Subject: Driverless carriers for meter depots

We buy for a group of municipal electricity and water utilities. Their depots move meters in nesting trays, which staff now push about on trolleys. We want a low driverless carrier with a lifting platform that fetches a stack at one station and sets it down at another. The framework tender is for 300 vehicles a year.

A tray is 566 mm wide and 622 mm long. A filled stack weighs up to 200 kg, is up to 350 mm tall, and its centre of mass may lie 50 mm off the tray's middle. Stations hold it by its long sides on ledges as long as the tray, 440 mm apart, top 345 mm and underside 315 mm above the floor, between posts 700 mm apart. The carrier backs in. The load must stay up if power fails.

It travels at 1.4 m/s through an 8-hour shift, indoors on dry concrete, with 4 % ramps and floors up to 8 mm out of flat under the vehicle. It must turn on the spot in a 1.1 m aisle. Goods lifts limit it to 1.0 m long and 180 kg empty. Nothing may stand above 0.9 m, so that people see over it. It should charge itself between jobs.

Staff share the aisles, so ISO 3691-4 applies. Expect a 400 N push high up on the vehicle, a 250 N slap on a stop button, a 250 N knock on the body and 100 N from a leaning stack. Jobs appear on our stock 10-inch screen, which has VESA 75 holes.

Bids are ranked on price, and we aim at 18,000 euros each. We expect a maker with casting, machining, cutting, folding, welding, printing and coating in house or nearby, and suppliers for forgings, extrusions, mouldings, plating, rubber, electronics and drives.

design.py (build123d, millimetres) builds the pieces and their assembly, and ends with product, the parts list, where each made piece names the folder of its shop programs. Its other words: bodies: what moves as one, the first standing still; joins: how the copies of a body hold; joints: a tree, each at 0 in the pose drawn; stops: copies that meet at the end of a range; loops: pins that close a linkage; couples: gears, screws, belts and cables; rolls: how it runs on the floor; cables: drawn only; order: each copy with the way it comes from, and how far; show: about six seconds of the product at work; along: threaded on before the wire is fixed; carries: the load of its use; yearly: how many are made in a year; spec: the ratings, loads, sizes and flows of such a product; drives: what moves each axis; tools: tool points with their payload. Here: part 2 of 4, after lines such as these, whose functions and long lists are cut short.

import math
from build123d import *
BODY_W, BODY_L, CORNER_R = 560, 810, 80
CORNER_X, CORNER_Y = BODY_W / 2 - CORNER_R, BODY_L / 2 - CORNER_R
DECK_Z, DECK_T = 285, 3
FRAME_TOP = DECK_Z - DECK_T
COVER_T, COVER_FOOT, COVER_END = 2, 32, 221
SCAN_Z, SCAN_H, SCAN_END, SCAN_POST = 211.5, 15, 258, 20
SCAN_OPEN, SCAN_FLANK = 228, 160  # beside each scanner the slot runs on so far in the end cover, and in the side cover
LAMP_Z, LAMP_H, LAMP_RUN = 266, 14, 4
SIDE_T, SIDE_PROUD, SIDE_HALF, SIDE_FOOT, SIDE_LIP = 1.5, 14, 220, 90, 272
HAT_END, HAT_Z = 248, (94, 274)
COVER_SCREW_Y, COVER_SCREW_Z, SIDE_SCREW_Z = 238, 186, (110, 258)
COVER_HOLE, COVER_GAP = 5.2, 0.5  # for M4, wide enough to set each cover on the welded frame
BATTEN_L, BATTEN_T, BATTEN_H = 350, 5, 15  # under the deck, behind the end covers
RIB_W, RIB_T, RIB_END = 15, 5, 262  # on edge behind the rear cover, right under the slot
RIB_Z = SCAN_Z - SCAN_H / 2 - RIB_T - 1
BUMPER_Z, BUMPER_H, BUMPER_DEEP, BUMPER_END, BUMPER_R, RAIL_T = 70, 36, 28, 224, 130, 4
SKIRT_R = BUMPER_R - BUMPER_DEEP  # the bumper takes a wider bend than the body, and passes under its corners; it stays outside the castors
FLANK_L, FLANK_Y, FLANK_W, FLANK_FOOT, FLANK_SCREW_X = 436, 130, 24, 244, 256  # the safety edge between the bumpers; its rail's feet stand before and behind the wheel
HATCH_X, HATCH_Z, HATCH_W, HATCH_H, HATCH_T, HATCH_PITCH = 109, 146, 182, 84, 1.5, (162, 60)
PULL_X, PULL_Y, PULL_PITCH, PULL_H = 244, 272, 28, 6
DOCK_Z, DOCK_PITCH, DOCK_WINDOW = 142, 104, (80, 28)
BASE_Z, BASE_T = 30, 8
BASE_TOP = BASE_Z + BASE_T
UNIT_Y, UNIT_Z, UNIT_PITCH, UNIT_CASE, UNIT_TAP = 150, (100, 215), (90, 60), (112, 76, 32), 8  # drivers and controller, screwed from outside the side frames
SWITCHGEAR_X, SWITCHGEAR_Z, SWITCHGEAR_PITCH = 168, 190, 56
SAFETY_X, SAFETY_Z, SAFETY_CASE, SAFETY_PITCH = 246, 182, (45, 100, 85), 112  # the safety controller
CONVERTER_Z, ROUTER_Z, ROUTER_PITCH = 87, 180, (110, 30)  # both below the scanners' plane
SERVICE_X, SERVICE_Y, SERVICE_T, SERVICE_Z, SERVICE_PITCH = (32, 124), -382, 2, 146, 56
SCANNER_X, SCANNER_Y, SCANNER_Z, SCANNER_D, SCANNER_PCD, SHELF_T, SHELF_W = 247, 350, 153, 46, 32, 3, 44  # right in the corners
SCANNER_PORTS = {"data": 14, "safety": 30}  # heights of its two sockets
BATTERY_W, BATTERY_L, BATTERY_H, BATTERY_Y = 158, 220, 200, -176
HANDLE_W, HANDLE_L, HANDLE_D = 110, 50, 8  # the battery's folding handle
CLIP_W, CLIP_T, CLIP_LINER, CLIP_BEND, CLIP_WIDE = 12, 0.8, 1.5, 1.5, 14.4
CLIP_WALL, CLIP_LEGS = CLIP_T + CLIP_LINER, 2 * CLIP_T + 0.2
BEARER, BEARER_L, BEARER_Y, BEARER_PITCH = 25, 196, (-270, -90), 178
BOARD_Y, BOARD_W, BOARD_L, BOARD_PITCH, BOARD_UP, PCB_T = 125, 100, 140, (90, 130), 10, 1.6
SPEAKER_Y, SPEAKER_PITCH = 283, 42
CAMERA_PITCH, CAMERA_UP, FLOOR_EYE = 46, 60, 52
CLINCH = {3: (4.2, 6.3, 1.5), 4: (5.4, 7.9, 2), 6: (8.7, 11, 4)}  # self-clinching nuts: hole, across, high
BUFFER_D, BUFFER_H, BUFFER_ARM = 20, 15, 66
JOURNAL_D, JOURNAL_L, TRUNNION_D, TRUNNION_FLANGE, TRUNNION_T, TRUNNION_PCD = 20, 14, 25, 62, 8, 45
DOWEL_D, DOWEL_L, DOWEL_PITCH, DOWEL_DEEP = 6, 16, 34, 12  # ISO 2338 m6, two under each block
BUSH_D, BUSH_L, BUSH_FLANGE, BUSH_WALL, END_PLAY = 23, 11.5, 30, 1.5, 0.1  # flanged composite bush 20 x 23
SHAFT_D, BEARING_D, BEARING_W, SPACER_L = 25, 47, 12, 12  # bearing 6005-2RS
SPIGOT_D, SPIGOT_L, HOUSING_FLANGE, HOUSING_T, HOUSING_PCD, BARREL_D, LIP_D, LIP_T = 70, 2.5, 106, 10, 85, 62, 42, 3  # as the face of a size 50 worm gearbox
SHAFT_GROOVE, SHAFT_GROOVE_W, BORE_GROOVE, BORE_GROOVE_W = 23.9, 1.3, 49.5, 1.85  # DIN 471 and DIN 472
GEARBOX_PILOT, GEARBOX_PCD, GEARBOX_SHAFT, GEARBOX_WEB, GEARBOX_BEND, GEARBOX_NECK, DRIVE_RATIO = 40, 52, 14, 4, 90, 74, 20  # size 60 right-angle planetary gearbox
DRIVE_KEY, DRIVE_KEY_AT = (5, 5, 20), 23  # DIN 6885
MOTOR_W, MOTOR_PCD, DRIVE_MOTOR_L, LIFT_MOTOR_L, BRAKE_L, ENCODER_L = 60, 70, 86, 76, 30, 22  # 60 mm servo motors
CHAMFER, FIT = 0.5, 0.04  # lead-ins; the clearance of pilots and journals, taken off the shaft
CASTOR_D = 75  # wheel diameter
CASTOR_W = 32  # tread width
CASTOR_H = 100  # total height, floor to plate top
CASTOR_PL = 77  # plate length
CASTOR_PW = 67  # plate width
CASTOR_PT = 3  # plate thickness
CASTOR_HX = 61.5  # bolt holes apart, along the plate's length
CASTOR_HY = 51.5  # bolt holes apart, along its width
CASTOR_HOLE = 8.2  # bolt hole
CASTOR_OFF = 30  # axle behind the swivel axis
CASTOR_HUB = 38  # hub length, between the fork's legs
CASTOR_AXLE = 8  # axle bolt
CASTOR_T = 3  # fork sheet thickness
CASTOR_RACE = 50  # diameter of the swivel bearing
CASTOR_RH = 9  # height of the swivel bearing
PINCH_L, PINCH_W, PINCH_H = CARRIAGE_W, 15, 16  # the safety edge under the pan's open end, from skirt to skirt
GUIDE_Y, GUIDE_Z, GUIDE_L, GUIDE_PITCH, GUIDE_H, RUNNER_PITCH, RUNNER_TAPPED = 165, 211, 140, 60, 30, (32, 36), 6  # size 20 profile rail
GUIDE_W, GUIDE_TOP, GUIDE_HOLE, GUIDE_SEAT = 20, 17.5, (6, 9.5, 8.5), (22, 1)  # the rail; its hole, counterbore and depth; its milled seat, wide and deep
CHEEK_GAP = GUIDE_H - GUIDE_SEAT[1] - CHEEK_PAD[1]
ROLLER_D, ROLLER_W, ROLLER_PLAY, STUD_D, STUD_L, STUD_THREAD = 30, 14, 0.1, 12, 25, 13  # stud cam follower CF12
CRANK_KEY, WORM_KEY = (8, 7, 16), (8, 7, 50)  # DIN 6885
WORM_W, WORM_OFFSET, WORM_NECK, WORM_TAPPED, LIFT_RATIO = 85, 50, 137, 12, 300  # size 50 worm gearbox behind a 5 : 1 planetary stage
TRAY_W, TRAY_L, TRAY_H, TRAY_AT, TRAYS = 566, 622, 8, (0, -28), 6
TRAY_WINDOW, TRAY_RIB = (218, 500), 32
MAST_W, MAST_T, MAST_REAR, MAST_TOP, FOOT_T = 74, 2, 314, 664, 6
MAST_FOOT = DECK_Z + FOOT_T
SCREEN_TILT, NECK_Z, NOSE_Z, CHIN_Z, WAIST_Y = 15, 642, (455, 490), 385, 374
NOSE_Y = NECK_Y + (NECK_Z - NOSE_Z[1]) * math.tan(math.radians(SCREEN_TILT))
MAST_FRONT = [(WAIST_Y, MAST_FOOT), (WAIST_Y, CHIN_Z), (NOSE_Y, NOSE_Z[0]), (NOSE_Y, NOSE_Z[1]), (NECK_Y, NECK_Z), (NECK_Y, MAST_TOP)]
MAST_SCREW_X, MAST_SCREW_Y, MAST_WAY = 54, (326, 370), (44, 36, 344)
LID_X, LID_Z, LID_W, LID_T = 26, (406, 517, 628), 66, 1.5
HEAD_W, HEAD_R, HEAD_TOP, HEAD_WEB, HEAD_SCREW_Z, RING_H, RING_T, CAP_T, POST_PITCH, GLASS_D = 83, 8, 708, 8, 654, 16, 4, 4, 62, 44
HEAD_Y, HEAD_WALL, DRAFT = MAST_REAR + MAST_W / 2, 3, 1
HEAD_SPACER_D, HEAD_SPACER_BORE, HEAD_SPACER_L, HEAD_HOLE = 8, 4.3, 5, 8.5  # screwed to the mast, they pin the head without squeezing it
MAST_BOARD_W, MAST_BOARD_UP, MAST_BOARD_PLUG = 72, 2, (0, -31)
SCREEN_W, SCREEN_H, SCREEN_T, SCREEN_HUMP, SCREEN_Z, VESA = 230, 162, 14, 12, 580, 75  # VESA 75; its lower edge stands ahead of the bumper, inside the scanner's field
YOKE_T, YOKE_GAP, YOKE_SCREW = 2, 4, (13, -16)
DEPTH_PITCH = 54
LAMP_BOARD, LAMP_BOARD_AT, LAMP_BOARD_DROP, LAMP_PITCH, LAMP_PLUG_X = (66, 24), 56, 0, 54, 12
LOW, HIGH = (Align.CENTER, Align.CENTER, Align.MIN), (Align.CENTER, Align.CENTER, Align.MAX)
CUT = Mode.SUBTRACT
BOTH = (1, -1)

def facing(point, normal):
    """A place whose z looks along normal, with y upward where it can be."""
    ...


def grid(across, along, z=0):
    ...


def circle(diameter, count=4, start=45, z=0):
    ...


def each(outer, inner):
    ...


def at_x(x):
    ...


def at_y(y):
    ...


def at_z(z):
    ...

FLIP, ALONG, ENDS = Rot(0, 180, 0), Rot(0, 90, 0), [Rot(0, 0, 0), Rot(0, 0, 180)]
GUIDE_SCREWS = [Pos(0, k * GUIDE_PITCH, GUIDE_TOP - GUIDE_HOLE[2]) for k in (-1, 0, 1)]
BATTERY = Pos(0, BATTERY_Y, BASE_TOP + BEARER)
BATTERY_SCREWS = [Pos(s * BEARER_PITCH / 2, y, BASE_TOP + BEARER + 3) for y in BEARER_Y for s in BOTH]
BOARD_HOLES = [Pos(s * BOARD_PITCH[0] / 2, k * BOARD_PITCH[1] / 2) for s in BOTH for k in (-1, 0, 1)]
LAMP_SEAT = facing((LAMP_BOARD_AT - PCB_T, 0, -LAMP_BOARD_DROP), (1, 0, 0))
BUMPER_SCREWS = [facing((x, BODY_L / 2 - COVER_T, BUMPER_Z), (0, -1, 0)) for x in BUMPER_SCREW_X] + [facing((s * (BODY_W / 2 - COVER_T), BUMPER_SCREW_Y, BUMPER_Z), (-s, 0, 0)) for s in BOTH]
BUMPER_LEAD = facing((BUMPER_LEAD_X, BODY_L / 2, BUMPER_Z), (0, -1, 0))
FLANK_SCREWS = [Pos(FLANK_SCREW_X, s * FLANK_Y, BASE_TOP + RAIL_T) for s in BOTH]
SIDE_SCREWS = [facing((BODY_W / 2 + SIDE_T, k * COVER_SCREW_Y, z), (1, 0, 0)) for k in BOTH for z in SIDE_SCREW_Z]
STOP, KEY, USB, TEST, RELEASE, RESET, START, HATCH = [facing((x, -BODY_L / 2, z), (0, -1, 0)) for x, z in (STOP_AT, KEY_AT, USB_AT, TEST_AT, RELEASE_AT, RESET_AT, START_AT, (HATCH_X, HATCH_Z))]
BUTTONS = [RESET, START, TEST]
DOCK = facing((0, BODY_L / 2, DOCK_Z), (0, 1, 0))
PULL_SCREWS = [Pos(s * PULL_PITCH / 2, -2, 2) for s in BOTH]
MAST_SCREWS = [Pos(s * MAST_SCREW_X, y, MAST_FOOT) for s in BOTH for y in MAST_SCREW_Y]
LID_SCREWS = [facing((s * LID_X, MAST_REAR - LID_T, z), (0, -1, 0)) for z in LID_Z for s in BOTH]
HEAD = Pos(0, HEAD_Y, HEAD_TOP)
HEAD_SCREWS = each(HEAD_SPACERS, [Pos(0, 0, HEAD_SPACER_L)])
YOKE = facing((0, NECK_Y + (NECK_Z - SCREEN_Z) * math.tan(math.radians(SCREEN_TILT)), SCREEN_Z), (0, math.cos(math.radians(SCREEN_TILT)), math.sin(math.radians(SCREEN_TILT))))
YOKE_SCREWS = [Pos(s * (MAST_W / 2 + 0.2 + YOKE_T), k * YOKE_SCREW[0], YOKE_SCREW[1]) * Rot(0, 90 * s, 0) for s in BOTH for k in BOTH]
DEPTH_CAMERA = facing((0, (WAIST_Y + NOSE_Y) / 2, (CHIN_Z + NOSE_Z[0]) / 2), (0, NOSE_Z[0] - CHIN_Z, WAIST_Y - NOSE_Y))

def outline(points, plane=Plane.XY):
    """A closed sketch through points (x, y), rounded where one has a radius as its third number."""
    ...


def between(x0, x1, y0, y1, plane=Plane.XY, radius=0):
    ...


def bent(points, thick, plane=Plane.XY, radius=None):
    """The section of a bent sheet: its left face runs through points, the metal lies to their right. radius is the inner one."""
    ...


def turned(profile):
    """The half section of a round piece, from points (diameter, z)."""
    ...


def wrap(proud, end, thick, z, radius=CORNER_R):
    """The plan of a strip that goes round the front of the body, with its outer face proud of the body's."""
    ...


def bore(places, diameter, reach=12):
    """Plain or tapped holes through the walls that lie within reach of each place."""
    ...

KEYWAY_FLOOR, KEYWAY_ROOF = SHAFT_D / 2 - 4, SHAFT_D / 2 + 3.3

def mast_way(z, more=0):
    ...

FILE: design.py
def make_deck_batten():
    """The end cover is set against it, so that it takes a knock on the band above the scanners' slot."""
    with BuildPart() as batten:
        with BuildSketch(Plane.YZ):
            Rectangle(BATTEN_T, BATTEN_H)
        extrude(amount=BATTEN_L / 2, both=True)
    return batten.part


def make_panel_rib():
    """It carries a hand's push on the switches or the hatch out to the cover's corners, and round the one by the stop button."""
    x, y = BODY_W / 2 - COVER_T, BODY_L / 2 - COVER_T
    with BuildPart() as rib:
        extrude(bent([(CORNER_X, -y), (-x, -y), (-x, -RIB_END)], RIB_W, at_z(RIB_Z), CORNER_R - COVER_T - RIB_W), RIB_T)
    return rib.part


def end_cover():
    """What the covers of both ends share: the scanners' slot, the lamps' windows and the screw holes."""
    with BuildPart() as cover:
        extrude(wrap(0, COVER_END, COVER_T, COVER_FOOT), FRAME_TOP - COVER_FOOT)
        for s, end in zip(BOTH, (SCAN_END, SCAN_OPEN)):
            extrude(between(s * SCAN_POST / 2, s * BODY_W, end, BODY_L, at_z(SCAN_Z)), SCAN_H / 2, both=True, mode=CUT)
            extrude(between(s * (BODY_W / 2 - SKIRT_R), s * BODY_W, BODY_L / 2 - SKIRT_R, BODY_L), BUMPER_Z + BUMPER_H / 2 + 1, mode=CUT)  # the bumper passes here
            extrude(between(s * (CORNER_X - LAMP_RUN), s * BODY_W, CORNER_Y - LAMP_RUN, BODY_L, at_z(LAMP_Z)), LAMP_H / 2, both=True, mode=CUT)
        bore(BUMPER_SCREWS + [facing((s * BODY_W / 2, COVER_SCREW_Y, z), (s, 0, 0)) for s in BOTH for z in (COVER_SCREW_Z, *SIDE_SCREW_Z)], COVER_HOLE)
        bore([BUMPER_LEAD], 9)
    return cover.part


def make_front_cover():
    with BuildPart() as cover:
        add(end_cover())
        with Locations(DOCK):
            Box(70, 24, 10, mode=CUT)
        bore([DOCK * Pos(s * DOCK_PITCH / 2, 0) for s in BOTH], CLINCH[4][0])
    return cover.part


def make_rear_cover():
    with BuildPart() as cover:
        add(end_cover(), rotation=(0, 0, 180))
        bore([STOP, KEY, RELEASE], 22.3)
        bore([*BUTTONS, USB], 16.2)
        with BuildSketch(Plane(HATCH)):
            RectangleRounded(HATCH_W - 40, HATCH_H - 12, 6)
        extrude(amount=-COVER_T, mode=CUT)
        bore(each([HATCH], grid(*HATCH_PITCH)), CLINCH[4][0])
    return cover.part


def make_hatch():
    with BuildPart() as hatch:
        with BuildSketch():
            RectangleRounded(HATCH_W, HATCH_H, 4)
        extrude(amount=HATCH_T)
        bore(grid(*HATCH_PITCH), 4.5)
    return hatch.part


def make_side_cover():
    hat, face, top, bend = BODY_W / 2 + SIDE_T, BODY_W / 2 + SIDE_PROUD, FRAME_TOP - COVER_GAP, 2 * SIDE_T
    with BuildPart() as cover:
        extrude(bent([(hat, HAT_END), (hat, SIDE_HALF), (face, SIDE_HALF), (face, -SIDE_HALF), (hat, -SIDE_HALF), (hat, -HAT_END)], SIDE_T, at_z(SIDE_FOOT)), top - bend - SIDE_FOOT)
        for z0, z1 in ((0, HAT_Z[0]), (HAT_Z[1], top)):  # the end flanges stop short of bumper and deck
            extrude(between(0, hat + SIDE_T, z0, z1, Plane.XZ), BODY_L, both=True, mode=CUT)
        extrude(bent([(SIDE_LIP, top), (face, top), (face, HAT_Z[1])], SIDE_T, Plane.XZ), SIDE_HALF - bend - 2, both=True)
        with BuildSketch(at_x(face)):  # the end of the scanner's slot
            with Locations((-HAT_END, SCAN_Z)):
                SlotOverall(2 * (HAT_END - SCAN_FLANK), SCAN_H)
        extrude(amount=-SIDE_PROUD, mode=CUT)
        bore(SIDE_SCREWS, COVER_HOLE, 4)
        bore([facing((hat, s * COVER_SCREW_Y, COVER_SCREW_Z), (1, 0, 0)) for s in BOTH], 10, 4)  # clears the end cover's screw
    return cover.part


def make_bumper_rail():
    with BuildPart() as rail:
        extrude(wrap(RAIL_T, BUMPER_END, RAIL_T, BUMPER_Z, SKIRT_R), BUMPER_H / 2, both=True)
        bore(BUMPER_SCREWS, 4)
        bore([BUMPER_LEAD], 9)
    return rail.part


def make_flank_rail():
    """A strip in line with the bumpers' rails, folded in one piece with its two feet."""
    x, half = BODY_W / 2, BUMPER_H / 2
    with BuildPart() as rail:
        extrude(between(-FLANK_L / 2, FLANK_L / 2, BUMPER_Z - half, BUMPER_Z + half, at_x(x)), RAIL_T)
        for s in BOTH:
            extrude(bent([(x + RAIL_T, BUMPER_Z), (x + RAIL_T, BASE_TOP), (FLANK_FOOT, BASE_TOP)], RAIL_T, at_y(s * FLANK_Y)), FLANK_W / 2, both=True)
        bore(FLANK_SCREWS, 6.6)
    return rail.part


LENS_WALL, LENS_BACK, LENS_SPAN = 2, CORNER_R - COVER_T, 110


def make_corner_lens():
    """It looks along x, which is the way it is drawn from its mould and set into the cover."""
    inner, face, half, end = LENS_BACK - LENS_WALL, CORNER_R, LAMP_H / 2 - 0.4, (LENS_BACK + LAMP_RUN - 0.6) / math.sqrt(2)
    section = Plane.XZ.rotated((0, 0, -LENS_SPAN / 2))
    with BuildPart() as lens:
        revolve(outline([(LENS_BACK - 1, -half), (face, 0.3 - half), (face, half - 0.3), (LENS_BACK - 1, half)], section), revolution_arc=LENS_SPAN)
        extrude(outline([(0, end + 2.6), (0, -end - 2.6), (100, 2.4 - end), (100, end - 2.4)]), LAMP_H, both=True, mode=Mode.INTERSECT)
        revolve(outline([(inner, -half - 6), (LENS_BACK, -half - 6.1), (LENS_BACK, half + 6.1), (inner, half + 6)], section), revolution_arc=LENS_SPAN)  # flange, bonded inside the cover
        with Locations(*[LAMP_SEAT * Pos(s * LAMP_PITCH / 2, 0, PCB_T) for s in BOTH]):
            Cone(2.6, 2.9, 16.6, align=LOW)
            Cone(2.3 / 2, 1, 14, align=LOW, mode=CUT)
    return lens.part


def make_lamp_board():
    with BuildPart() as board:
        Box(*LAMP_BOARD, PCB_T, align=LOW)
        bore([Pos(s * LAMP_PITCH / 2, 0) for s in BOTH], 3.2)
    return board.part


def make_safety_board():
    with BuildPart() as board:
        Box(BOARD_W, BOARD_L, PCB_T, align=LOW)
        bore(BOARD_HOLES, 3.2)
    return board.part


# ---- Mast


def make_right_mast_shell():
    x = MAST_W / 2
    with BuildPart() as shell:
        extrude(bent([(x, NOSE_Y), (x, MAST_REAR), (0, MAST_REAR)], MAST_T, at_z(MAST_FOOT)), MAST_TOP - MAST_FOOT)
        extrude(outline([(MAST_REAR - 1, MAST_TOP), (MAST_REAR - 1, MAST_FOOT), MAST_FRONT[0], *[(*p, 2 * MAST_T) for p in MAST_FRONT[1:-1]], MAST_FRONT[-1]], Plane.YZ), MAST_W, both=True, mode=Mode.INTERSECT)
        extrude(between(8 - LID_X, LID_X - 8, LID_Z[0] + 8, LID_Z[2] - 8, at_y(MAST_REAR), 8), -MAST_T, mode=CUT)  # service window
        bore(LID_SCREWS + HEAD_SCREWS + each([YOKE], YOKE_SCREWS), CLINCH[4][0], 8)
    return shell.part


def make_left_mast_shell():
    with BuildPart() as shell:
        add(make_right_mast_shell())
        mirror(about=Plane.YZ, mode=Mode.REPLACE)
    return shell.part


def make_mast_front():
    with BuildPart() as front:
        extrude(bent(MAST_FRONT[::-1], MAST_T, Plane.YZ), MAST_W / 2 - MAST_T, both=True)
        bore([YOKE, DEPTH_CAMERA], 20, 6)  # for the plugs of screen and depth camera
        bore([DEPTH_CAMERA * Pos(s * DEPTH_PITCH / 2, 0) for s in BOTH], CLINCH[3][0], 6)
    return front.part


def make_mast_foot():
    with BuildPart() as foot:
        extrude(between(-MAST_SCREW_X - 11, MAST_SCREW_X + 11, MAST_REAR - 3, WAIST_Y + 10, at_z(DECK_Z), 6), FOOT_T)
        extrude(mast_way(DECK_Z, 4), FOOT_T, mode=CUT)
        bore(MAST_SCREWS, 6.6)
    return foot.part


def make_mast_cover():
    with BuildPart() as cover:
        extrude(between(-LID_W / 2, LID_W / 2, LID_Z[0] - 12, LID_Z[2] + 12, at_y(MAST_REAR), 4), LID_T)
        bore(LID_SCREWS, 4.5)
    return cover.part


def make_screen_yoke():
    x, face, ear = MAST_W / 2 + 0.2 + YOKE_T, YOKE_GAP + YOKE_T, YOKE_SCREW[0] + 9
    with BuildPart() as yoke:
        with BuildSketch(at_z(YOKE_GAP)):
            RectangleRounded(VESA + 16, VESA + 16, 6)
            with GridLocations(2 * (x + 14), 0, 2, 1):  # reliefs beside the ears
                Rectangle(40, 2 * ear + 5, mode=CUT)
        extrude(amount=YOKE_T)
        extrude(bent([(-x, YOKE_SCREW[1] - 9), (-x, face), (x, face), (x, YOKE_SCREW[1] - 9)], YOKE_T, Plane.XZ), ear, both=True)
        bore([Pos(0, 0, face)], 20)
        bore(grid(VESA, VESA, face) + YOKE_SCREWS, 4.5, 4)
    return yoke.part


HEAD_H = HEAD_TOP - NECK_Z


def mast_head_skin():
    with BuildPart() as skin:
        with BuildSketch():
            RectangleRounded(HEAD_W, HEAD_W, HEAD_R)
        extrude(amount=-HEAD_H, taper=-DRAFT)
        with Locations(*grid(POST_PITCH, POST_PITCH)):  # seats of the board
            Cone(3.6, 3.4, MAST_BOARD_UP, align=LOW)
    return skin.part


def make_mast_head(drilled=True):
    guide, rim, inner = MAST_W / 2 + 0.2, MAST_TOP - HEAD_TOP, HEAD_W / 2 - HEAD_WALL
    rib = [(guide - 3.5, -1), (guide - 2.8, rim), (guide, rim), (guide + 0.25, -HEAD_H), (inner + 2, -HEAD_H), (inner + 1, -1)]
    with BuildPart() as head:
        add(mast_head_skin())
        with BuildSketch(at_z(-HEAD_WALL)):
            RectangleRounded(2 * inner, 2 * inner, HEAD_R - HEAD_WALL)
        extrude(amount=-HEAD_H, taper=-DRAFT, mode=CUT)
        with BuildPart(mode=Mode.PRIVATE) as one:  # ribs guide the head on the mast and stand on its rim
            extrude(outline(rib, Plane.XZ), 2, both=True)
            extrude(outline([(-1.1, 0), (-0.45, -HEAD_H), (0.45, -HEAD_H), (1.1, 0)], Plane.YZ), HEAD_W, mode=Mode.INTERSECT)
        with Locations(*[Rot(0, 0, 90 * k) * Pos(0, s * (8, 20)[k % 2]) for k in range(4) for s in BOTH]):
            add(one.part)
        with Locations(*grid(CAMERA_PITCH, CAMERA_PITCH, -HEAD_WEB)):
            Cone(3.4, 3.6, HEAD_WEB - 1, align=LOW)
        bore([Pos()], 28)
        with Locations(Pos(*MAST_BOARD_PLUG)):
            Box(12, 8, 2 * HEAD_WALL, mode=CUT)
        bore(grid(POST_PITCH, POST_PITCH), 3.4, HEAD_WALL)
        bore(grid(CAMERA_PITCH, CAMERA_PITCH), 3.1, HEAD_WEB)
        if drilled:
            bore([HEAD.inverse() * p for p in HEAD_SCREWS], HEAD_HOLE, 4)
    return head.part


def make_light_ring():
    with BuildPart() as ring:
        with BuildSketch():
            RectangleRounded(HEAD_W, HEAD_W, HEAD_R)
            RectangleRounded(HEAD_W - 2 * RING_T, HEAD_W - 2 * RING_T, HEAD_R - RING_T, mode=CUT)
        extrude(amount=RING_H)
    return ring.part


def make_mast_cap():
    post, inner = RING_H - MAST_BOARD_UP - PCB_T, HEAD_W - 2 * RING_T - 0.5
    with BuildPart() as cap:
        with BuildSketch():
            RectangleRounded(HEAD_W, HEAD_W, HEAD_R)
        extrude(amount=CAP_T)
        fillet(cap.edges().group_by(Axis.Z)[-1], 1.5)
        with BuildSketch():  # centres the light ring
            RectangleRounded(inner, inner, HEAD_R - RING_T)
            RectangleRounded(inner - 4, inner - 4, HEAD_R - RING_T - 2, mode=CUT)
        extrude(amount=-2)
        with Locations(*grid(POST_PITCH, POST_PITCH)):
            Cylinder(3.5, post, align=HIGH)
            Cylinder(2.3 / 2, post, align=HIGH, mode=CUT)
        with Locations((0, 0, CAP_T)):
            CounterBoreHole(GLASS_D / 2 - 3, GLASS_D / 2 + 0.2, 2)
    return cap.part


MAST_BOARD_EYE = 30


def make_mast_board():
    with BuildPart() as board:
        Box(MAST_BOARD_W, MAST_BOARD_W, PCB_T, align=LOW)
        bore([Pos()], MAST_BOARD_EYE)
        bore(grid(POST_PITCH, POST_PITCH), 3.2)
    return board.part


# ---- Standard parts

HEADS = {"ISO4762": {3: (5.5, 3, 2.5), 4: (7, 4, 3), 5: (8.5, 5, 4), 6: (10, 6, 5), 8: (13, 8, 6)},  # across, high, key
         "ISO7380": {3: (5.7, 1.65, 2), 4: (7.6, 2.2, 2.5), 5: (9.5, 2.75, 3), 6: (10.5, 3.3, 4), 8: (14, 4.4, 5)},
         "ISO10642": {4: (8.96, 2.48, 2.5), 6: (13.44, 3.72, 4), 8: (17.92, 4.96, 5)},
         "ISO4017": {8: (13, 5.3, 0)}, "ISO4026": {6: (6, 0, 3)}, "TAPPING": {2.9: (5.5, 2.4, 2), 3.9: (7.4, 3.2, 2.5)}}


def make_screw(name):
    kind, size = name.split()
    d, length = (float(v) for v in size.lstrip("M").split("x"))
    across, high, key = HEADS[kind][d]
    tip = [(0, -length), (0.2 * d, -length), (d, 0.8 * d - length)] if kind == "TAPPING" else [(0, -length), (d - 0.8, -length), (d, 0.5 - length)]
    dome = [(d, 0), (across, 0), (across, 0.2 * high), (0.8 * across, 0.7 * high), (0.5 * across, high), (0, high)]
    head = {"ISO4762": [(d, 0), (across, 0), (across, 0.9 * high), (0.9 * across, high), (0, high)], "ISO7380": dome, "TAPPING": dome,
            "ISO10642": [(d, -high), (across, 0), (0, 0)]}.get(kind, [(d, 0), (0, 0)])
    with BuildPart() as screw:
        revolve(turned(tip + head))
        with BuildSketch(at_z(head[-1][1])):
            RegularPolygon((key or across) / 2, 6, major_radius=False)
        if key:
            extrude(amount=-0.55 * (high or d), mode=CUT)
        else:
            extrude(amount=high)
    return screw.part


def make_dowel():
    with BuildPart() as dowel:
        Cylinder(DOWEL_D / 2, DOWEL_L, align=LOW)
        chamfer(dowel.edges().filter_by(GeomType.CIRCLE), 0.1 * DOWEL_D)
    return dowel.part


def make_nut(d, flats, high):
    with BuildPart() as nut:
        with BuildSketch():
            RegularPolygon(flats / 2, 6, major_radius=False)
            Circle(d / 2, mode=CUT)
        extrude(amount=high)
    return nut.part


def make_lock_nut():
    with BuildPart() as nut:
        add(make_nut(8, 13, 6.8))
        revolve(turned([(8, 6.8), (12.2, 6.8), (10.4, 9.2), (8, 9.2)]))
    return nut.part


def make_clinch_nut(d):
    hole, across, high = CLINCH[d]
    with BuildPart() as nut:
        revolve(turned([(d, -0.9), (hole, -0.9), (hole, 0), (across, 0), (across, high), (d, high)]))
    return nut.part


def make_clip_band(d, screw, *_):
    r, b, end = d / 2 + CLIP_LINER + CLIP_T / 2, CLIP_BEND + CLIP_T / 2, screw + CLIP_W / 2  # to the middle of the band: the loop, the upper leg's bend
    loop, upper = r + CLIP_T / 2, CLIP_LEGS - CLIP_T / 2
    fall = math.degrees(math.asin((loop - upper - b) / (r + b)))
    knee = (r + b) * math.cos(math.radians(fall))
    with BuildPart() as band:
        with BuildLine(Plane.XZ) as path:
            Line((end, CLIP_T / 2), (0, CLIP_T / 2))
            CenterArc((0, loop), r, -90, -270 - fall)
            CenterArc((knee, upper + b), b, 180 - fall, 90 + fall)
            Line((knee, upper), (end, upper))
        with BuildSketch(Plane(origin=(end, 0, CLIP_T / 2), x_dir=(0, 1, 0), z_dir=(-1, 0, 0))):
            Rectangle(CLIP_W, CLIP_T)
        sweep(path=path.line)
        bore([Pos(screw, 0)], 5.3, 5)
        fillet(band.edges().filter_by(Axis.Z).group_by(Axis.X)[-1], 0.4 * CLIP_W)
    return band.part


def make_clip_liner(d, _, run, arc):
    with BuildPart() as liner:
        with BuildSketch(Plane.YZ) as channel:  # it grips the band's edges
            with Locations((0, (CLIP_WALL - 0.8) / 2)):
                Rectangle(CLIP_WIDE, CLIP_WALL + 0.8)
            with Locations((0, CLIP_T / 2)):
                Rectangle(CLIP_W + 0.1, CLIP_T + 0.1, mode=CUT)
            with Locations((0, -0.5)):
                Rectangle(CLIP_W - 4, 1.2, mode=CUT)
        extrude(amount=run)
        revolve(channel.sketch, axis=Axis((0, 0, d / 2 + CLIP_WALL), (0, 1, 0)), revolution_arc=arc)
        split(bisect_by=Plane.XY)  # the screw presses the lips flat on the face below
    return liner.part


def make_standoff(d, pitch, flats, length, stud):
    with BuildPart() as standoff:
        Cylinder(0.59 * flats, length, align=LOW)
        chamfer(standoff.edges().filter_by(GeomType.CIRCLE), 0.08 * flats)
        with BuildSketch():
            RegularPolygon(flats / 2, 6, major_radius=False, rotation=30)
        extrude(amount=length, mode=Mode.INTERSECT)
        with Locations((0, 0, length)):
            Cylinder(d / 2, 2 * d, align=HIGH, mode=CUT)
        Cylinder(d / 2 - 0.65 * pitch, 1.5 * pitch, align=HIGH)
        with Locations((0, 0, -1.5 * pitch)):
            Cylinder(d / 2, stud - 1.5 * pitch, align=HIGH)
        chamfer(standoff.edges().group_by(Axis.Z)[0], 0.6 * pitch)
    return standoff.part


def make_ring(outer, inner, wide):
    with BuildPart() as ring:
        Cylinder(outer / 2, wide, align=LOW)
        Hole(inner / 2)
    return ring.part


SHAFT_CLIP_T = 1.2  # ring thickness
SHAFT_CLIP_LUG = 4.4  # height of the lugs, across the ring
SHAFT_CLIP_B = 3  # ring's width opposite the gap
SHAFT_CLIP_HOLE = 2  # plier holes
SHAFT_CLIP_WIDE = 4  # width of a lug, along the ring
SHAFT_CLIP_GROOVE = SHAFT_GROOVE  # groove diameter
SHAFT_CLIP_GAP = 4.2  # gap between the lugs, fitted


def make_shaft_clip_ring():
    inner = SHAFT_CLIP_GROOVE / 2  # it sits on the groove's floor
    across = SHAFT_CLIP_GAP / 2 + SHAFT_CLIP_WIDE / 2  # from the middle to a plier hole
    with BuildPart() as ring:
        with BuildSketch() as flat:
            with Locations((0, 0.2 * SHAFT_CLIP_B)):
                Circle(inner + 0.8 * SHAFT_CLIP_B)  # off centre: the ring thins towards its lugs
            with Locations((-across, -0.6 * inner), (across, -0.6 * inner)):
                Rectangle(SHAFT_CLIP_WIDE, inner + SHAFT_CLIP_LUG, align=(Align.CENTER, Align.MAX))
            Circle(inner + SHAFT_CLIP_LUG, mode=Mode.INTERSECT)
            Circle(inner, mode=Mode.SUBTRACT)
            Rectangle(SHAFT_CLIP_GAP, inner + 2 * SHAFT_CLIP_LUG, align=(Align.CENTER, Align.MAX), mode=Mode.SUBTRACT)
            fillet(flat.vertices(), 0.15 * SHAFT_CLIP_B)
            down = math.sqrt((inner + SHAFT_CLIP_LUG - SHAFT_CLIP_HOLE) ** 2 - across**2)
            with Locations((-across, -down), (across, -down)):
                Circle(SHAFT_CLIP_HOLE / 2, mode=Mode.SUBTRACT)  # for the pliers
        extrude(amount=SHAFT_CLIP_T)
    return ring.part


BORE_CLIP_T = 1.75  # ring thickness
BORE_CLIP_LUG = 6.4  # height of the lugs, across the ring
BORE_CLIP_B = 4.4  # ring's width opposite the gap
BORE_CLIP_HOLE = 2.5  # plier holes
BORE_CLIP_GROOVE = BORE_GROOVE  # groove diameter
BORE_CLIP_GAP = 7.3  # gap between the lugs, fitted


def make_bore_clip_ring():
    outer = BORE_CLIP_GROOVE / 2  # it presses on the groove's floor
    reach, across = outer - BORE_CLIP_LUG + BORE_CLIP_HOLE, BORE_CLIP_GAP / 2 + BORE_CLIP_HOLE  # a plier hole from the middle of the ring, and of the gap
    turn = math.asin(across / reach)
    with BuildPart() as ring:
        with BuildSketch() as flat:
            Circle(outer + BORE_CLIP_B)
            with Locations((0, -0.2 * BORE_CLIP_B)):
                Circle(outer - 0.8 * BORE_CLIP_B, mode=Mode.SUBTRACT)  # off centre: the ring thins towards its lugs
            with Locations(Location((0, 0, 0), (0, 0, math.degrees(turn)))):
                with Locations((-BORE_CLIP_GAP / 4, -outer)):
                    Rectangle(2 * BORE_CLIP_HOLE + BORE_CLIP_GAP / 2, 2 * BORE_CLIP_LUG)
            mirror(about=Plane.YZ)
            Circle(outer, mode=Mode.INTERSECT)
            Rectangle(BORE_CLIP_GAP, 2 * outer, align=(Align.CENTER, Align.MAX), mode=Mode.SUBTRACT)
            fillet(flat.vertices(), 0.2 * BORE_CLIP_B)
            with Locations(*[(side * across, -reach * math.cos(turn)) for side in (-1, 1)]):
                Circle(BORE_CLIP_HOLE / 2, mode=Mode.SUBTRACT)  # for the pliers
        extrude(amount=BORE_CLIP_T)
    return ring.part


def make_key(wide, high, long):
    with BuildPart() as key:
        with BuildSketch():
            SlotOverall(long, wide)
        extrude(amount=high)
        chamfer(key.faces().sort_by(Axis.Z)[0].edges() + key.faces().sort_by(Axis.Z)[-1].edges(), 0.3)
    return key.part


def make_pivot_bush():
    end = BUSH_WALL - BUSH_L
    with BuildPart() as bush:
        revolve(turned([(JOURNAL_D, end), (BUSH_D - 0.6, end), (BUSH_D, end + 0.6), (BUSH_D, 0), (BUSH_FLANGE, 0), (BUSH_FLANGE, BUSH_WALL), (JOURNAL_D, BUSH_WALL)]))
    return bush.part


def make_buffer():
    with BuildPart() as buffer:
        Cylinder(BUFFER_D / 2, BUFFER_H, align=LOW)
        Cylinder(3, BASE_T, align=HIGH)
    return buffer.part


# ---- Bought units: castors and drives


def make_castor_plate():
    with BuildPart() as plate:
        with Locations((0, 0, -CASTOR_PT / 2)):
            Box(CASTOR_PL, CASTOR_PW, CASTOR_PT)
        fillet(plate.edges().filter_by(Axis.Z), 2.5 * CASTOR_PT)
        with GridLocations(CASTOR_HX, CASTOR_HY, 2, 2):
            Hole(CASTOR_HOLE / 2)
        with Locations((0, 0, -CASTOR_PT)):  # upper ball race
            Cone(0.36 * CASTOR_RACE, 0.46 * CASTOR_RACE, 0.45 * CASTOR_RH, rotation=(180, 0, 0), align=(Align.CENTER, Align.CENTER, Align.MIN))
        floor = CASTOR_PT + CASTOR_RH + CASTOR_T
        with Locations((0, 0, -floor / 2 - 0.2)):  # king pin, riveted under the fork
            Cylinder(CASTOR_AXLE / 2 + 1, floor + 0.4 - CASTOR_PT)
        with Locations((0, 0, -floor - 0.2)):
            Cone(0.8 * CASTOR_AXLE + 1, 0.6 * CASTOR_AXLE, 0.3 * CASTOR_AXLE, rotation=(180, 0, 0), align=(Align.CENTER, Align.CENTER, Align.MIN))
        Cylinder(0.8 * CASTOR_AXLE, CASTOR_PT, mode=Mode.SUBTRACT)  # the pin's head lies sunk in the plate
    return plate.part

def make_castor_fork():
    top, axle = -CASTOR_PT - CASTOR_RH, CASTOR_D / 2 - CASTOR_H
    with BuildPart() as fork:
        with BuildSketch(Plane.YZ):  # bent sheet: a crown and two legs
            with Locations((0, top - CASTOR_H)):
                RectangleRounded(CASTOR_HUB + 2 * CASTOR_T, 2 * CASTOR_H, 2.5 * CASTOR_T)
                RectangleRounded(CASTOR_HUB, 2 * CASTOR_H - 2 * CASTOR_T, 1.5 * CASTOR_T, mode=Mode.SUBTRACT)
        extrude(amount=2 * CASTOR_D, both=True)
        with BuildSketch(Plane.XZ):  # outline from the side
            with Locations((-CASTOR_OFF, axle)):
                Circle(1.3 * CASTOR_AXLE)
            with Locations((0, top - CASTOR_RH / 2)):
                Rectangle(CASTOR_RACE, CASTOR_RH)
            make_hull()
        extrude(amount=CASTOR_D, both=True, mode=Mode.INTERSECT)
        with Locations((0, 0, top)):  # lower ball race
            Cone(CASTOR_RACE / 2, 0.46 * CASTOR_RACE, 0.5 * CASTOR_RH, align=(Align.CENTER, Align.CENTER, Align.MIN))
        with Locations((0, 0, top)):
            Cylinder(CASTOR_AXLE / 2 + 1.1, 3 * CASTOR_RH, mode=Mode.SUBTRACT)
        with Locations(Location((-CASTOR_OFF, 0, axle), (90, 0, 0))):
            Cylinder(CASTOR_AXLE / 2, CASTOR_HUB + 2 * CASTOR_T + 1.6 * CASTOR_AXLE)
        for side in (-1, 1):  # bolt head and nut
            with BuildSketch(Plane((-CASTOR_OFF, side * (CASTOR_HUB / 2 + CASTOR_T), axle), (1, 0, 0), (0, side, 0))):
                RegularPolygon(0.8 * CASTOR_AXLE, 6, major_radius=False)
            extrude(amount=0.65 * CASTOR_AXLE)
    return fork.part


def make_castor_wheel():
    with BuildPart() as wheel:
        with Locations(Location((-CASTOR_OFF, 0, CASTOR_D / 2 - CASTOR_H), (90, 0, 0))):
            Cylinder(CASTOR_D / 2, CASTOR_W)
        fillet(wheel.edges().filter_by(GeomType.CIRCLE), 0.16 * CASTOR_W)
        for side in (-1, 1):
            with Locations(Location((-CASTOR_OFF, side * CASTOR_W / 2, CASTOR_D / 2 - CASTOR_H), (90, 0, 0))):
                Cylinder(0.38 * CASTOR_D, 0.06 * CASTOR_W, mode=Mode.SUBTRACT)  # the rim lies in from the tread
                Cylinder(0.33 * CASTOR_D, 0.6 * CASTOR_W, mode=Mode.SUBTRACT)
        with Locations(Location((-CASTOR_OFF, 0, CASTOR_D / 2 - CASTOR_H), (90, 0, 0))):
            Cylinder(0.9 * CASTOR_AXLE + 2, CASTOR_HUB - 0.4)
            Cylinder(CASTOR_AXLE / 2 + 0.1, 2 * CASTOR_HUB, mode=Mode.SUBTRACT)
    return wheel.part


SOCKET_X, SOCKET_Y = MOTOR_W / 2 + 14, 14


def motor_frame(z):
    with BuildSketch(at_z(z)) as sketch:
        Rectangle(MOTOR_W, MOTOR_W)
        with PolarLocations(MOTOR_PCD / 2 + 3, 4, 45):
            Circle(7.5, mode=CUT)
    return sketch.sketch


def make_motor(length):
    with BuildPart() as motor:
        Box(MOTOR_W, MOTOR_W, 8, align=HIGH)
        extrude(motor_frame(0), -length)
        with Locations(*circle(MOTOR_PCD, z=-8)):  # heads of the flange screws
            Cylinder(3.5, 4, align=HIGH)
        with Locations((SOCKET_X - 4, SOCKET_Y, 12 - length)):  # socket for power and brake
            Box(22, 15, 20)
        bore([Pos()], 14.1, 2 * length)
        with Locations((0, 0, -length / 2)):  # inside the stator
            Cylinder(16.5, length - 29.8, mode=CUT)
    return motor.part


def make_brake():
    with BuildPart() as brake:
        extrude(motor_frame(0), -BRAKE_L)
        Hole(7.2)
    return brake.part


def make_encoder():
    with BuildPart() as encoder:
        Cylinder(28, ENCODER_L, align=HIGH)
        fillet(encoder.edges().group_by(Axis.Z)[0], 3)
        with Locations((SOCKET_X - 8, -SOCKET_Y, -10)):
            Box(28, 12, 16)
        Hole(7.2, 10)
    return encoder.part


def make_rotor(length, reach, tip, tip_l):
    """The motor's rotor with the gearbox's input shaft, which reaches so far past the flange."""
    tail = -length - BRAKE_L - 8
    with BuildPart() as rotor:
        revolve(turned([(0, tail), (14, tail), (14, 15 - length), (32, 15 - length), (32, -15), (14, -15), (14, reach - tip_l), (tip, reach - tip_l), (tip, reach), (0, reach)]))
    return rotor.part


def make_drive_gearbox():
    with BuildPart() as box:
        Cylinder(MOTOR_W / 2, GEARBOX_BEND, align=HIGH)
        Cylinder((GEARBOX_PILOT - FIT) / 2, 3, align=LOW)
        with Locations((0, 0, -GEARBOX_BEND)):
            Box(62, 62, 62)
        with Locations(Pos(0, GEARBOX_NECK, -GEARBOX_BEND) * Rot(90, 0, 0)):
            Box(MOTOR_W, MOTOR_W, 12, align=LOW)
            Cylinder(27, GEARBOX_NECK, align=LOW)
            Cylinder(7.05, GEARBOX_NECK, align=LOW, mode=CUT)
        with Locations((0, 0, -GEARBOX_BEND)):
            Box(40, 44, 40, mode=CUT)
        revolve(turned([(0, 3), (17.1, 3), (17.1, -15.9), (45, -15.9), (45, -52.1), (12.1, -52.1), (12.1, -GEARBOX_BEND), (0, -GEARBOX_BEND)]), mode=CUT)
        with Locations(*circle(GEARBOX_PCD)):
            Hole(2.5, 10)
    return box.part


def make_drive_output():
    stub = GEARBOX_SHAFT - 0.02
    with BuildPart() as output:  # shaft and planet carrier
        revolve(turned([(0, 35), (stub - 1, 35), (stub, 34.5), (stub, 4), (17, 4), (17, -16), (44, -16), (44, -52), (12, -52), (12, -GEARBOX_BEND - 10), (0, -GEARBOX_BEND - 10)]))
        with BuildSketch(at_x(GEARBOX_SHAFT / 2 - 3)):
            with Locations((0, DRIVE_KEY_AT)):
                SlotOverall(DRIVE_KEY[2], DRIVE_KEY[0], rotation=90)
        extrude(amount=5, mode=CUT)
    return output.part


def make_lift_gearbox():
    with BuildPart() as box:
        extrude(outline([(-58, -60, 25), (82, -60, 6), (82, 60, 6), (-58, 60, 25)], at_z(-WORM_W / 2)), WORM_W / 2 - 2, both=True)
        with Locations((0, 0, -WORM_W / 2)):
            Cylinder(50, WORM_W)  # its machined faces
            Cylinder((SPIGOT_D - FIT) / 2, WORM_W + 2 * SPIGOT_L)
            Cylinder(37.5, 24.2, mode=CUT)
            Cylinder(20.05, 2 * WORM_W, mode=CUT)
        with Locations(Pos(WORM_OFFSET, WORM_NECK, -WORM_W / 2) * Rot(90, 0, 0)):  # planetary stage and motor flange
            Box(MOTOR_W, MOTOR_W, 12, align=LOW)
            Cylinder(MOTOR_W / 2 - 1, WORM_NECK - 55, align=LOW)
            Cylinder(7.05, WORM_NECK, align=LOW, mode=CUT)
        with Locations(Pos(WORM_OFFSET, 0, -WORM_W / 2) * Rot(90, 0, 0)):
            Cylinder(13, 62, mode=CUT)
        with Locations(*circle(HOUSING_PCD)):
            Hole(4, WORM_TAPPED)
    return box.part


def make_lift_output():
    with BuildPart() as output:  # hollow shaft and worm wheel
        with Locations((0, 0, -WORM_W / 2)):
            Cylinder(20, WORM_W + 7)
            Cylinder(37, 24)
            Cylinder(SHAFT_D / 2, 2 * WORM_W, mode=CUT)
        extrude(between(0, KEYWAY_ROOF, -WORM_KEY[0] / 2, WORM_KEY[0] / 2), 2 * WORM_W, both=True, mode=CUT)
    return output.part


def make_follower_stud():
    with BuildPart() as stud:
        revolve(turned([(0, -STUD_L), (STUD_D - 1, -STUD_L), (STUD_D, CHAMFER - STUD_L), (STUD_D, STUD_THREAD - STUD_L), (STUD_D - 0.02, STUD_THREAD - STUD_L), (STUD_D - 0.02, 0),
                        (21, 0), (21, 1.5), (16, 1.5), (16, ROLLER_W - 0.5), (21, ROLLER_W - 0.5), (21, ROLLER_W + 1), (0, ROLLER_W + 1)]))
        with BuildSketch(at_z(ROLLER_W + 1)):
            RegularPolygon(3, 6, major_radius=False)
        extrude(amount=-5, mode=CUT)
    return stud.part


def make_follower_roller():
    with BuildPart() as roller:
        revolve(turned([(21.2, 0.5), (ROLLER_D, 0.5), (ROLLER_D, ROLLER_W + 0.5), (21.2, ROLLER_W + 0.5), (21.2, ROLLER_W - 0.6), (16.06, ROLLER_W - 0.6), (16.06, 1.6), (21.2, 1.6)]))
    return roller.part


def rail_section(play):
    side, waist = GUIDE_W / 2 + play, 7.3 + play
    half = [(side, 0), (side, 7 + play), (waist, 9.7 + play), (waist, 11 - play), (side, 13.7 - play), (side, GUIDE_TOP + play)]
    return outline(half + [(-x, z) for x, z in half[::-1]], Plane.XZ)


def make_guide_rail():
    with BuildPart() as rail:
        extrude(rail_section(0), GUIDE_L / 2, both=True)
        with Locations(*each(GUIDE_SCREWS, [Pos(0, 0, GUIDE_HOLE[2])])):
            CounterBoreHole(GUIDE_HOLE[0] / 2, GUIDE_HOLE[1] / 2, GUIDE_HOLE[2])
    return rail.part


def make_guide_runner():
    with BuildPart() as runner:
        extrude(between(-22, 22, 4.6, GUIDE_H, Plane.XZ), 50.5 / 2, both=True)
        extrude(between(-21, 21, 4.6, GUIDE_H - 1, Plane.XZ), 77.5 / 2, both=True)
        extrude(rail_section(0.03), GUIDE_L, both=True, mode=CUT)
        with Locations(*grid(*RUNNER_PITCH, GUIDE_H)):
            Hole(2.5, RUNNER_TAPPED)
    return runner.part


# ---- Bought units: electrics

PORT_X, PORT_Z, PORT_PITCH = 62, 16, 14


def make_power_unit():
    """A servo driver, or the converter in the same case."""
    with BuildPart() as unit:
        Box(*UNIT_CASE, align=LOW)
        with Locations((0, 0, UNIT_CASE[2])):  # cooling fins
            with GridLocations(10, 0, 10, 1):
                Box(5, UNIT_CASE[1], 12, mode=CUT)
        with Locations((0, 0, PORT_Z)):
            with GridLocations(0, PORT_PITCH, 1, 3):
                Box(2 * PORT_X, 11, 12)
        bore(grid(*UNIT_PITCH), 4, UNIT_TAP)  # M4 in its base
    return unit.part


CONTROLLER_ROWS, CONTROLLER_PITCH = (24, 10), 18  # room for RJ45 and USB-A plugs side by side


def make_controller():
    with BuildPart() as unit:
        Box(*UNIT_CASE, align=LOW)
        fillet(unit.edges().filter_by(Axis.X).group_by(Axis.Z)[-1], 3)
        with Locations(*[(0, 0, z) for z in CONTROLLER_ROWS]):
            with GridLocations(0, CONTROLLER_PITCH, 1, 4):
                Box(2 * PORT_X, 15, 11)
        bore(grid(*UNIT_PITCH), 4, UNIT_TAP)  # M4 in its base
    return unit.part


SAFETY_PORTS = {"safety inputs": 18, "safety outputs": -18}  # heights of its two sockets


def make_safety_controller():
    with BuildPart() as unit:
        extrude(switchgear_foot(SAFETY_PITCH), 4)
        Box(*SAFETY_CASE, align=LOW)
        with Locations(*[(0, y, SAFETY_CASE[2]) for y in SAFETY_PORTS.values()]):
            Box(12, 32, 6, align=LOW)
    return unit.part


def make_router():
    with BuildPart() as router:
        Box(ROUTER_PITCH[0] + 10, 44, 2, align=LOW)
        Box(96, 44, 26, align=LOW)
        with Locations((0, 0, 14)):
            with GridLocations(0, 11, 1, 2):
                Box(104, 8, 9)
        bore(grid(*ROUTER_PITCH), 4.5)
    return router.part


BATTERY_PLUG = 14
BATTERY_PORTS = {"power": (50, -1, 117, 22), "inlet": (15, -1, 172, 16), "data": (62, -1, 152, 12), "dock": (-14, 1, 97, 18)}  # x, end, z, diameter


def make_battery():
    with BuildPart() as battery:
        Box(BATTERY_W, BATTERY_L, BATTERY_H, align=LOW)
        fillet(battery.edges().filter_by(Axis.X).group_by(Axis.Z)[-1], 12)
        with Locations(*[(0, y - BATTERY_Y) for y in BEARER_Y]):
            Box(BEARER_L, BEARER, 3, align=LOW)
        bore([BATTERY.inverse() * p for p in BATTERY_SCREWS], 6.6)
        with BuildLine(at_z(BATTERY_H + HANDLE_D / 2 + 1)) as bail:  # the handle lies folded forward
            FilletPolyline((-HANDLE_W / 2, 0), (-HANDLE_W / 2, HANDLE_L), (HANDLE_W / 2, HANDLE_L), (HANDLE_W / 2, 0), radius=2 * HANDLE_D)
        with BuildSketch(Plane(bail.line @ 0, z_dir=bail.line % 0)):
            Circle(HANDLE_D / 2)
        sweep(path=bail.line)
        with Locations(*[(s * HANDLE_W / 2, 0, BATTERY_H) for s in BOTH]):  # its hinges
            Box(2 * HANDLE_D, 2 * HANDLE_D, HANDLE_D + 2, align=LOW)
        for x, end, z, d in BATTERY_PORTS.values():
            with Locations(facing((x, end * BATTERY_L / 2, z), (0, end, 0))):
                Cylinder(d / 2, BATTERY_PLUG, align=LOW)
    return battery.part


def switchgear_foot(pitch=SWITCHGEAR_PITCH):
    with BuildSketch() as sketch:
        SlotCenterToCenter(pitch, 14, rotation=90)
        with GridLocations(0, pitch, 1, 2):
            Circle(4.5 / 2, mode=CUT)
    return sketch.sketch


def make_contactor():
    with BuildPart() as contactor:
        extrude(switchgear_foot(), 4)
        Cylinder(22, 48, align=LOW)
        with Locations(*grid(22, 22)):
            Cylinder(4.5, 56, align=LOW)
        with Locations((22, 0, 20)):  # coil socket
            Box(10, 10, 8)
    return contactor.part


def make_fuse_holder():
    with BuildPart() as holder:
        extrude(switchgear_foot(), 4)
        Box(26, 44, 20, align=LOW)
        with GridLocations(0, 28, 1, 2):
            Cylinder(5.5, 26, align=LOW)
    return holder.part


def service_case():
    with BuildPart() as case:
        Box(32, SERVICE_PITCH + 10, 2, align=LOW)
        Box(28, 44, 45, align=HIGH)
        bore([Pos(0, s * SERVICE_PITCH / 2) for s in BOTH], 3.4)
    return case.part


def make_breaker():
    with BuildPart() as breaker:
        add(service_case())
        with Locations((0, 5, 0)):  # toggle
            Box(20, 7, 14, align=LOW)
    return breaker.part


def make_inlet():
    with BuildPart() as inlet:
        add(service_case())
        Cylinder(13, 10, align=LOW)
        with Locations((0, 0, 10)):
            with GridLocations(10, 0, 2, 1):
                Hole(3, 20)
    return inlet.part


DOCK_CONTACTS = [Pos(s * 24, 0, 8) for s in BOTH]


def make_dock_contact():
    with BuildPart() as contact:
        with BuildSketch():
            RectangleRounded(34, 28, 3)
        extrude(amount=5)
        revolve(turned([(0, 0), (6, 0), (6, -16), (11, -16), (11, -19), (0, -19)]))  # stud and terminal
    return contact.part


def make_dock_block():
    with BuildPart() as block:
        with BuildSketch():
            RectangleRounded(DOCK_PITCH + 16, 40, 5)
        extrude(amount=10)
        Box(69, 23, 8, align=HIGH)
        with Locations(*DOCK_CONTACTS):
            add(make_dock_contact(), mode=CUT)
        bore([Pos(s * DOCK_PITCH / 2, 0) for s in BOTH], 4.5)
    return block.part


def make_scanner():
    window = SCAN_Z - SCANNER_Z
    with BuildPart() as scanner:
        revolve(turned([(0, 0), (SCANNER_D, 0), (SCANNER_D, window - 13), (39, window - 13), (44, window + 9), (44, window + 14, 2), (0, window + 14)]))
        with Locations(*[facing((0, 0, z), (1, 0, 0)) for z in SCANNER_PORTS.values()]):
            Cylinder(6, 29, align=LOW)
        bore(circle(SCANNER_PCD), 3, 7)  # M3 in its base
    return scanner.part


CAMERA_PORT = (0, 21, -22)


def make_camera():
    with BuildPart() as camera:
        with BuildSketch():
            RectangleRounded(56, 56, 5)
        extrude(amount=-4)
        Box(36, 36, 36, align=HIGH)
        revolve(turned([(0, 0), (26, 0), (26, 10), (20, 10), (14, 8), (0, 8)]))
        with Locations(facing(CAMERA_PORT, (0, 1, 0))):
            Box(12, 9, 4, align=HIGH)
        bore(grid(CAMERA_PITCH, CAMERA_PITCH), 4.5)
    return camera.part


def make_depth_camera():
    with BuildPart() as camera:
        with BuildSketch():
            RectangleRounded(DEPTH_PITCH + 10, 26, 4)
        extrude(amount=3)
        with BuildSketch():
            RectangleRounded(46, 26, 6)
        extrude(amount=16)
        with Locations((0, 0, 16)):
            with GridLocations(14, 0, 3, 1):
                Hole(4.5, 1)
        bore([Pos(s * DEPTH_PITCH / 2, 0) for s in BOTH], 3.4)
    return camera.part


def make_screen():
    with BuildPart() as screen:
        with BuildSketch(at_z(SCREEN_HUMP)):
            RectangleRounded(SCREEN_W, SCREEN_H, 4)
        extrude(amount=SCREEN_T)
        with BuildSketch(at_z(SCREEN_HUMP + SCREEN_T)):
            Rectangle(SCREEN_W - 14, SCREEN_H - 26)
        extrude(amount=-1, mode=CUT)
        with BuildSketch():
            RectangleRounded(166, 100, 8)
        extrude(amount=SCREEN_HUMP)
        with Locations(*each(grid(VESA, VESA), [FLIP])):
            Hole(2, 8)
    return screen.part


def make_speaker():
    with BuildPart() as speaker:
        with BuildSketch():
            RectangleRounded(52, 52, 5)
        extrude(amount=2)
        revolve(turned([(0, 12), (14, 12), (44, 0), (48, 0), (48, 3), (28, 17), (36, 17), (36, 32), (0, 32)]))
        revolve(turned([(0, 0), (44, 0), (14, 12), (0, 12)]), mode=CUT)
        bore(grid(SPEAKER_PITCH, SPEAKER_PITCH), 3.4)
    return speaker.part


def make_limit_sensor():
    with BuildPart() as sensor:
        with Locations((0, 0, CHEEK_GAP - 2)):
            Cylinder(6, 50, align=HIGH)
    return sensor.part


def make_antenna():
    with BuildPart() as antenna:
        revolve(turned([(0, -11), (8, -11), (8, 0), (16, 0), (16, 6), (11, 8), (9, 40, 3), (0, 40)]))
    return antenna.part


def make_pull_ring():
    with BuildPart() as pull:
        with BuildSketch():
            RectangleRounded(PULL_PITCH + 12, 14, 3)
        extrude(amount=2)
        Box(14, 10, PULL_H, align=LOW)
        with Locations((0, 21.5, PULL_H - 2.3)):  # the ring lies folded on the deck
            Torus(21.5, 2.2)
        bore(PULL_SCREWS, 4.5)
    return pull.part


def bumper_plan(proud):
    with BuildSketch(at_z(BUMPER_Z)) as plan:
        RectangleRounded(BODY_W + 2 * proud, BODY_L + 2 * proud, SKIRT_R + proud)
    return plan.sketch


def make_bumper_edge():
    """An extruded profile, which keeps its section round the corners."""
    with BuildPart() as edge:
        extrude(bumper_plan(BUMPER_DEEP), BUMPER_H / 2, both=True)
        fillet(edge.edges().filter_by(Plane.XY), 13)
        extrude(bumper_plan(RAIL_T), BUMPER_H, both=True, mode=CUT)
        split(bisect_by=at_y(BUMPER_END), keep=Keep.BOTTOM)
        with BuildPart(mode=CUT):  # the switching chamber
            extrude(bumper_plan(BUMPER_DEEP - 3), 8, both=True)
            extrude(bumper_plan(RAIL_T + 3), 8, both=True, mode=CUT)
            split(bisect_by=at_y(BUMPER_END + 6), keep=Keep.BOTTOM)
    return edge.part


def make_flank_edge():
    """A straight length of the bumper's profile."""
    x0, x1, z0, z1 = BODY_W / 2 + RAIL_T, BODY_W / 2 + BUMPER_DEEP, BUMPER_Z - BUMPER_H / 2, BUMPER_Z + BUMPER_H / 2
    with BuildPart() as edge:
        extrude(outline([(x0, z0), (x1, z0, 13), (x1, z1, 13), (x0, z1)], Plane.XZ), FLANK_L / 2, both=True)
        extrude(between(x0 + 3, x1 - 3, BUMPER_Z - 8, BUMPER_Z + 8, Plane.XZ), FLANK_L / 2 - 6, both=True, mode=CUT)
    return edge.part


def make_pinch_edge():
    half = PINCH_W / 2
    with BuildPart() as edge:
        extrude(outline([(-half, 0), (-half, -PINCH_H, 6), (half, -PINCH_H, 6), (half, 0)], Plane.YZ), PINCH_L / 2, both=True)
        extrude(between(2 - half, half - 2, 2 - PINCH_H, -4, Plane.YZ, 4), PINCH_L / 2 - 4, both=True, mode=CUT)
    return edge.part


def make_tray():
    x, y, (wide, long) = TRAY_W / 2, TRAY_L / 2, TRAY_WINDOW
    with BuildPart() as tray:
        for z0, z1, inset in ((0, 2.5, 3), (2.5, TRAY_H, 0)):  # the foot stands in from the rim
            a, b = x - inset, y - inset
            quarter = [(a, 50), (a - 12, 66), (a - 12, 140), (a, 156), (a, b - 22, 12), (a - 22, b, 12), (156, b), (150, b - 7), (106, b - 7), (100, b)]
            half = quarter + [(-p[0], *p[1:]) for p in quarter[::-1]]
            with BuildSketch(at_z(z0)):
                add(outline(half + [(p[0], -p[1], *p[2:]) for p in half[::-1]]))
                with Locations((0, -y)):  # hand notch
                    Rectangle(84 + 2 * inset, 44 + 4 * inset, mode=CUT)
                with GridLocations(wide + TRAY_RIB, 0, 2, 1):
                    RectangleRounded(wide + 2 * inset, long + 2 * inset, 6, mode=CUT)
                with GridLocations(wide + TRAY_RIB, long + 12 + 2 * inset, 2, 2):  # ledges that carry the goods
                    RectangleRounded(136, 26, 3)
                with GridLocations(2 * wide + TRAY_RIB + 12 + 2 * inset, 0, 2, 1):
                    RectangleRounded(26, 110, 3)
            extrude(amount=z1 - z0)
        with BuildSketch(at_z(TRAY_H)):  # the seat for the goods, and the stacking keys
            RectangleRounded(2 * wide + TRAY_RIB + 36, long + 36, 10)
            with GridLocations(0, TRAY_L, 1, 2):
                with Locations((38, 0)):
                    Rectangle(256, 90)
        extrude(amount=-1.5, mode=CUT)
    return tray.part


STOP_D = 22  # threaded body in the hole
STOP_COLLAR = 29.5  # collar diameter
STOP_COLLAR_H = 11  # collar height
STOP_HEAD = 40  # mushroom head diameter
STOP_HEAD_H = 19  # head height
STOP_RISE = 39  # head's top above the panel, without a key
STOP_TRAVEL = 5  # travel to the latch
STOP_KEY_D = 0  # lock barrel in the head, 0 for twist release
STOP_PANEL = 2  # panel thickness that it is drawn for
STOP_MAX_PANEL = 5  # thickest panel
STOP_NUT = 29  # fixing ring diameter
STOP_NUT_H = 6  # fixing ring height
STOP_DEEP = 47  # depth behind the panel's front, without solder tabs
STOP_BLOCK_W = 10  # width of one contact block
STOP_BLOCK_L = 38  # length of the contact blocks
STOP_BLOCKS = 2  # contact blocks side by side
STOP_SCREW = 5.5  # head of a terminal screw, turned from behind (0: solder tabs)
STOP_TERM_W = 0  # solder tab's width (0: screw terminals)
STOP_TERM_T = 0  # solder tab's thickness
STOP_TERM_L = 0  # solder tab's length


def make_stop_body():
    with BuildPart() as body:
        Cylinder(STOP_COLLAR / 2, STOP_COLLAR_H, align=(Align.CENTER, Align.CENTER, Align.MIN))
        fillet(body.edges().group_by(Axis.Z)[-1], 1.2)
        Cylinder(STOP_D / 2, STOP_MAX_PANEL + STOP_NUT_H + 2, rotation=(180, 0, 0), align=(Align.CENTER, Align.CENTER, Align.MIN))
        with Locations((0, 0, STOP_COLLAR_H)):
            Cylinder(0.41 * STOP_D + 0.15, 2 * STOP_TRAVEL + 2, mode=Mode.SUBTRACT)  # the head's stem slides here
    return body.part


def make_stop_head():
    with BuildPart() as head:
        with Locations((0, 0, STOP_RISE - STOP_HEAD_H / 2)):
            Cylinder(STOP_HEAD / 2, STOP_HEAD_H)
        fillet(head.edges().group_by(Axis.Z)[-1], 0.5 * STOP_HEAD_H)
        fillet(head.edges().group_by(Axis.Z)[0], 1.5)
        with Locations((0, 0, STOP_COLLAR_H - 0.8)):
            Cylinder(0.41 * STOP_D, STOP_RISE - STOP_COLLAR_H - 2, align=(Align.CENTER, Align.CENTER, Align.MIN))
        if STOP_KEY_D:
            with Locations((0, 0, STOP_RISE - 1)):
                Cylinder(STOP_KEY_D / 2, 5, align=(Align.CENTER, Align.CENTER, Align.MIN))
            with Locations((0, 0, STOP_RISE + 4)):
                Box(2, 0.55 * STOP_KEY_D, 6, mode=Mode.SUBTRACT)  # keyway
        else:
            with BuildSketch(Plane.XY.offset(STOP_RISE)):  # arrows that show the way to turn
                for a in (0, 120, 240):
                    SlotArc(CenterArc((0, 0), 0.19 * STOP_HEAD, a, 60), 0.035 * STOP_HEAD)
                    with Locations(Location((0.19 * STOP_HEAD * math.cos(math.radians(a)), 0.19 * STOP_HEAD * math.sin(math.radians(a)), 0), (0, 0, a + 30))):
                        RegularPolygon(0.07 * STOP_HEAD, 3)
            extrude(amount=-0.7, mode=Mode.SUBTRACT)
    return head.part


def make_stop_nut():
    with BuildPart() as nut:
        with Locations((0, 0, -STOP_PANEL - STOP_NUT_H / 2)):
            Cylinder(STOP_NUT / 2, STOP_NUT_H)
            with PolarLocations(STOP_NUT / 2, 12):
                Cylinder(0.05 * STOP_NUT, STOP_NUT_H, mode=Mode.SUBTRACT)
            Cylinder(STOP_D / 2, STOP_NUT_H, mode=Mode.SUBTRACT)
    return nut.part


def make_stop_contacts():
    top = -STOP_MAX_PANEL - STOP_NUT_H - 2
    with BuildPart() as contacts:
        with Locations((0, 0, top - 3)):
            Box(STOP_COLLAR, STOP_COLLAR, 6)  # coupling on the body's end
        fillet(contacts.edges().filter_by(Axis.Z), 2)
        with Locations((0, 0, (top - 6 - STOP_DEEP) / 2)):
            with GridLocations(STOP_BLOCK_W, 0, STOP_BLOCKS, 1):
                Box(STOP_BLOCK_W - 0.3, STOP_BLOCK_L, STOP_DEEP + top - 6)
        if STOP_SCREW:
            with GridLocations(STOP_BLOCK_W, STOP_BLOCK_L, STOP_BLOCKS, 2):
                with Locations((0, 0, 8 - STOP_DEEP)):
                    Box(4.5, 12, 4.5, mode=Mode.SUBTRACT)  # the wire goes in at the block's end
            with GridLocations(STOP_BLOCK_W, STOP_BLOCK_L - 10, STOP_BLOCKS, 2):
                with Locations((0, 0, -STOP_DEEP)):
                    Cylinder(STOP_SCREW / 2 + 0.5, 6, mode=Mode.SUBTRACT)
                with Locations((0, 0, 2.2 - STOP_DEEP)):
                    Cylinder(STOP_SCREW / 2, 2.4)  # terminal screw, sunk
                with Locations((0, 0, 1 - STOP_DEEP)):
                    Box(STOP_SCREW, 1, 1.6, mode=Mode.SUBTRACT)
        else:
            with Locations((0, 0, -STOP_DEEP - STOP_TERM_L / 2)):
                with GridLocations(STOP_BLOCK_W, STOP_BLOCK_L - 1.6 * STOP_TERM_W, STOP_BLOCKS, 2):
                    Box(STOP_TERM_W, STOP_TERM_T, STOP_TERM_L)
    return contacts.part


BUTTON_BARREL = 16  # barrel thread, major diameter
BUTTON_HEAD = 18  # head diameter
BUTTON_HEAD_H = 2  # head height
BUTTON_BUTTON = 12  # button diameter
BUTTON_RAISE = 0.3  # how far the button stands above the head
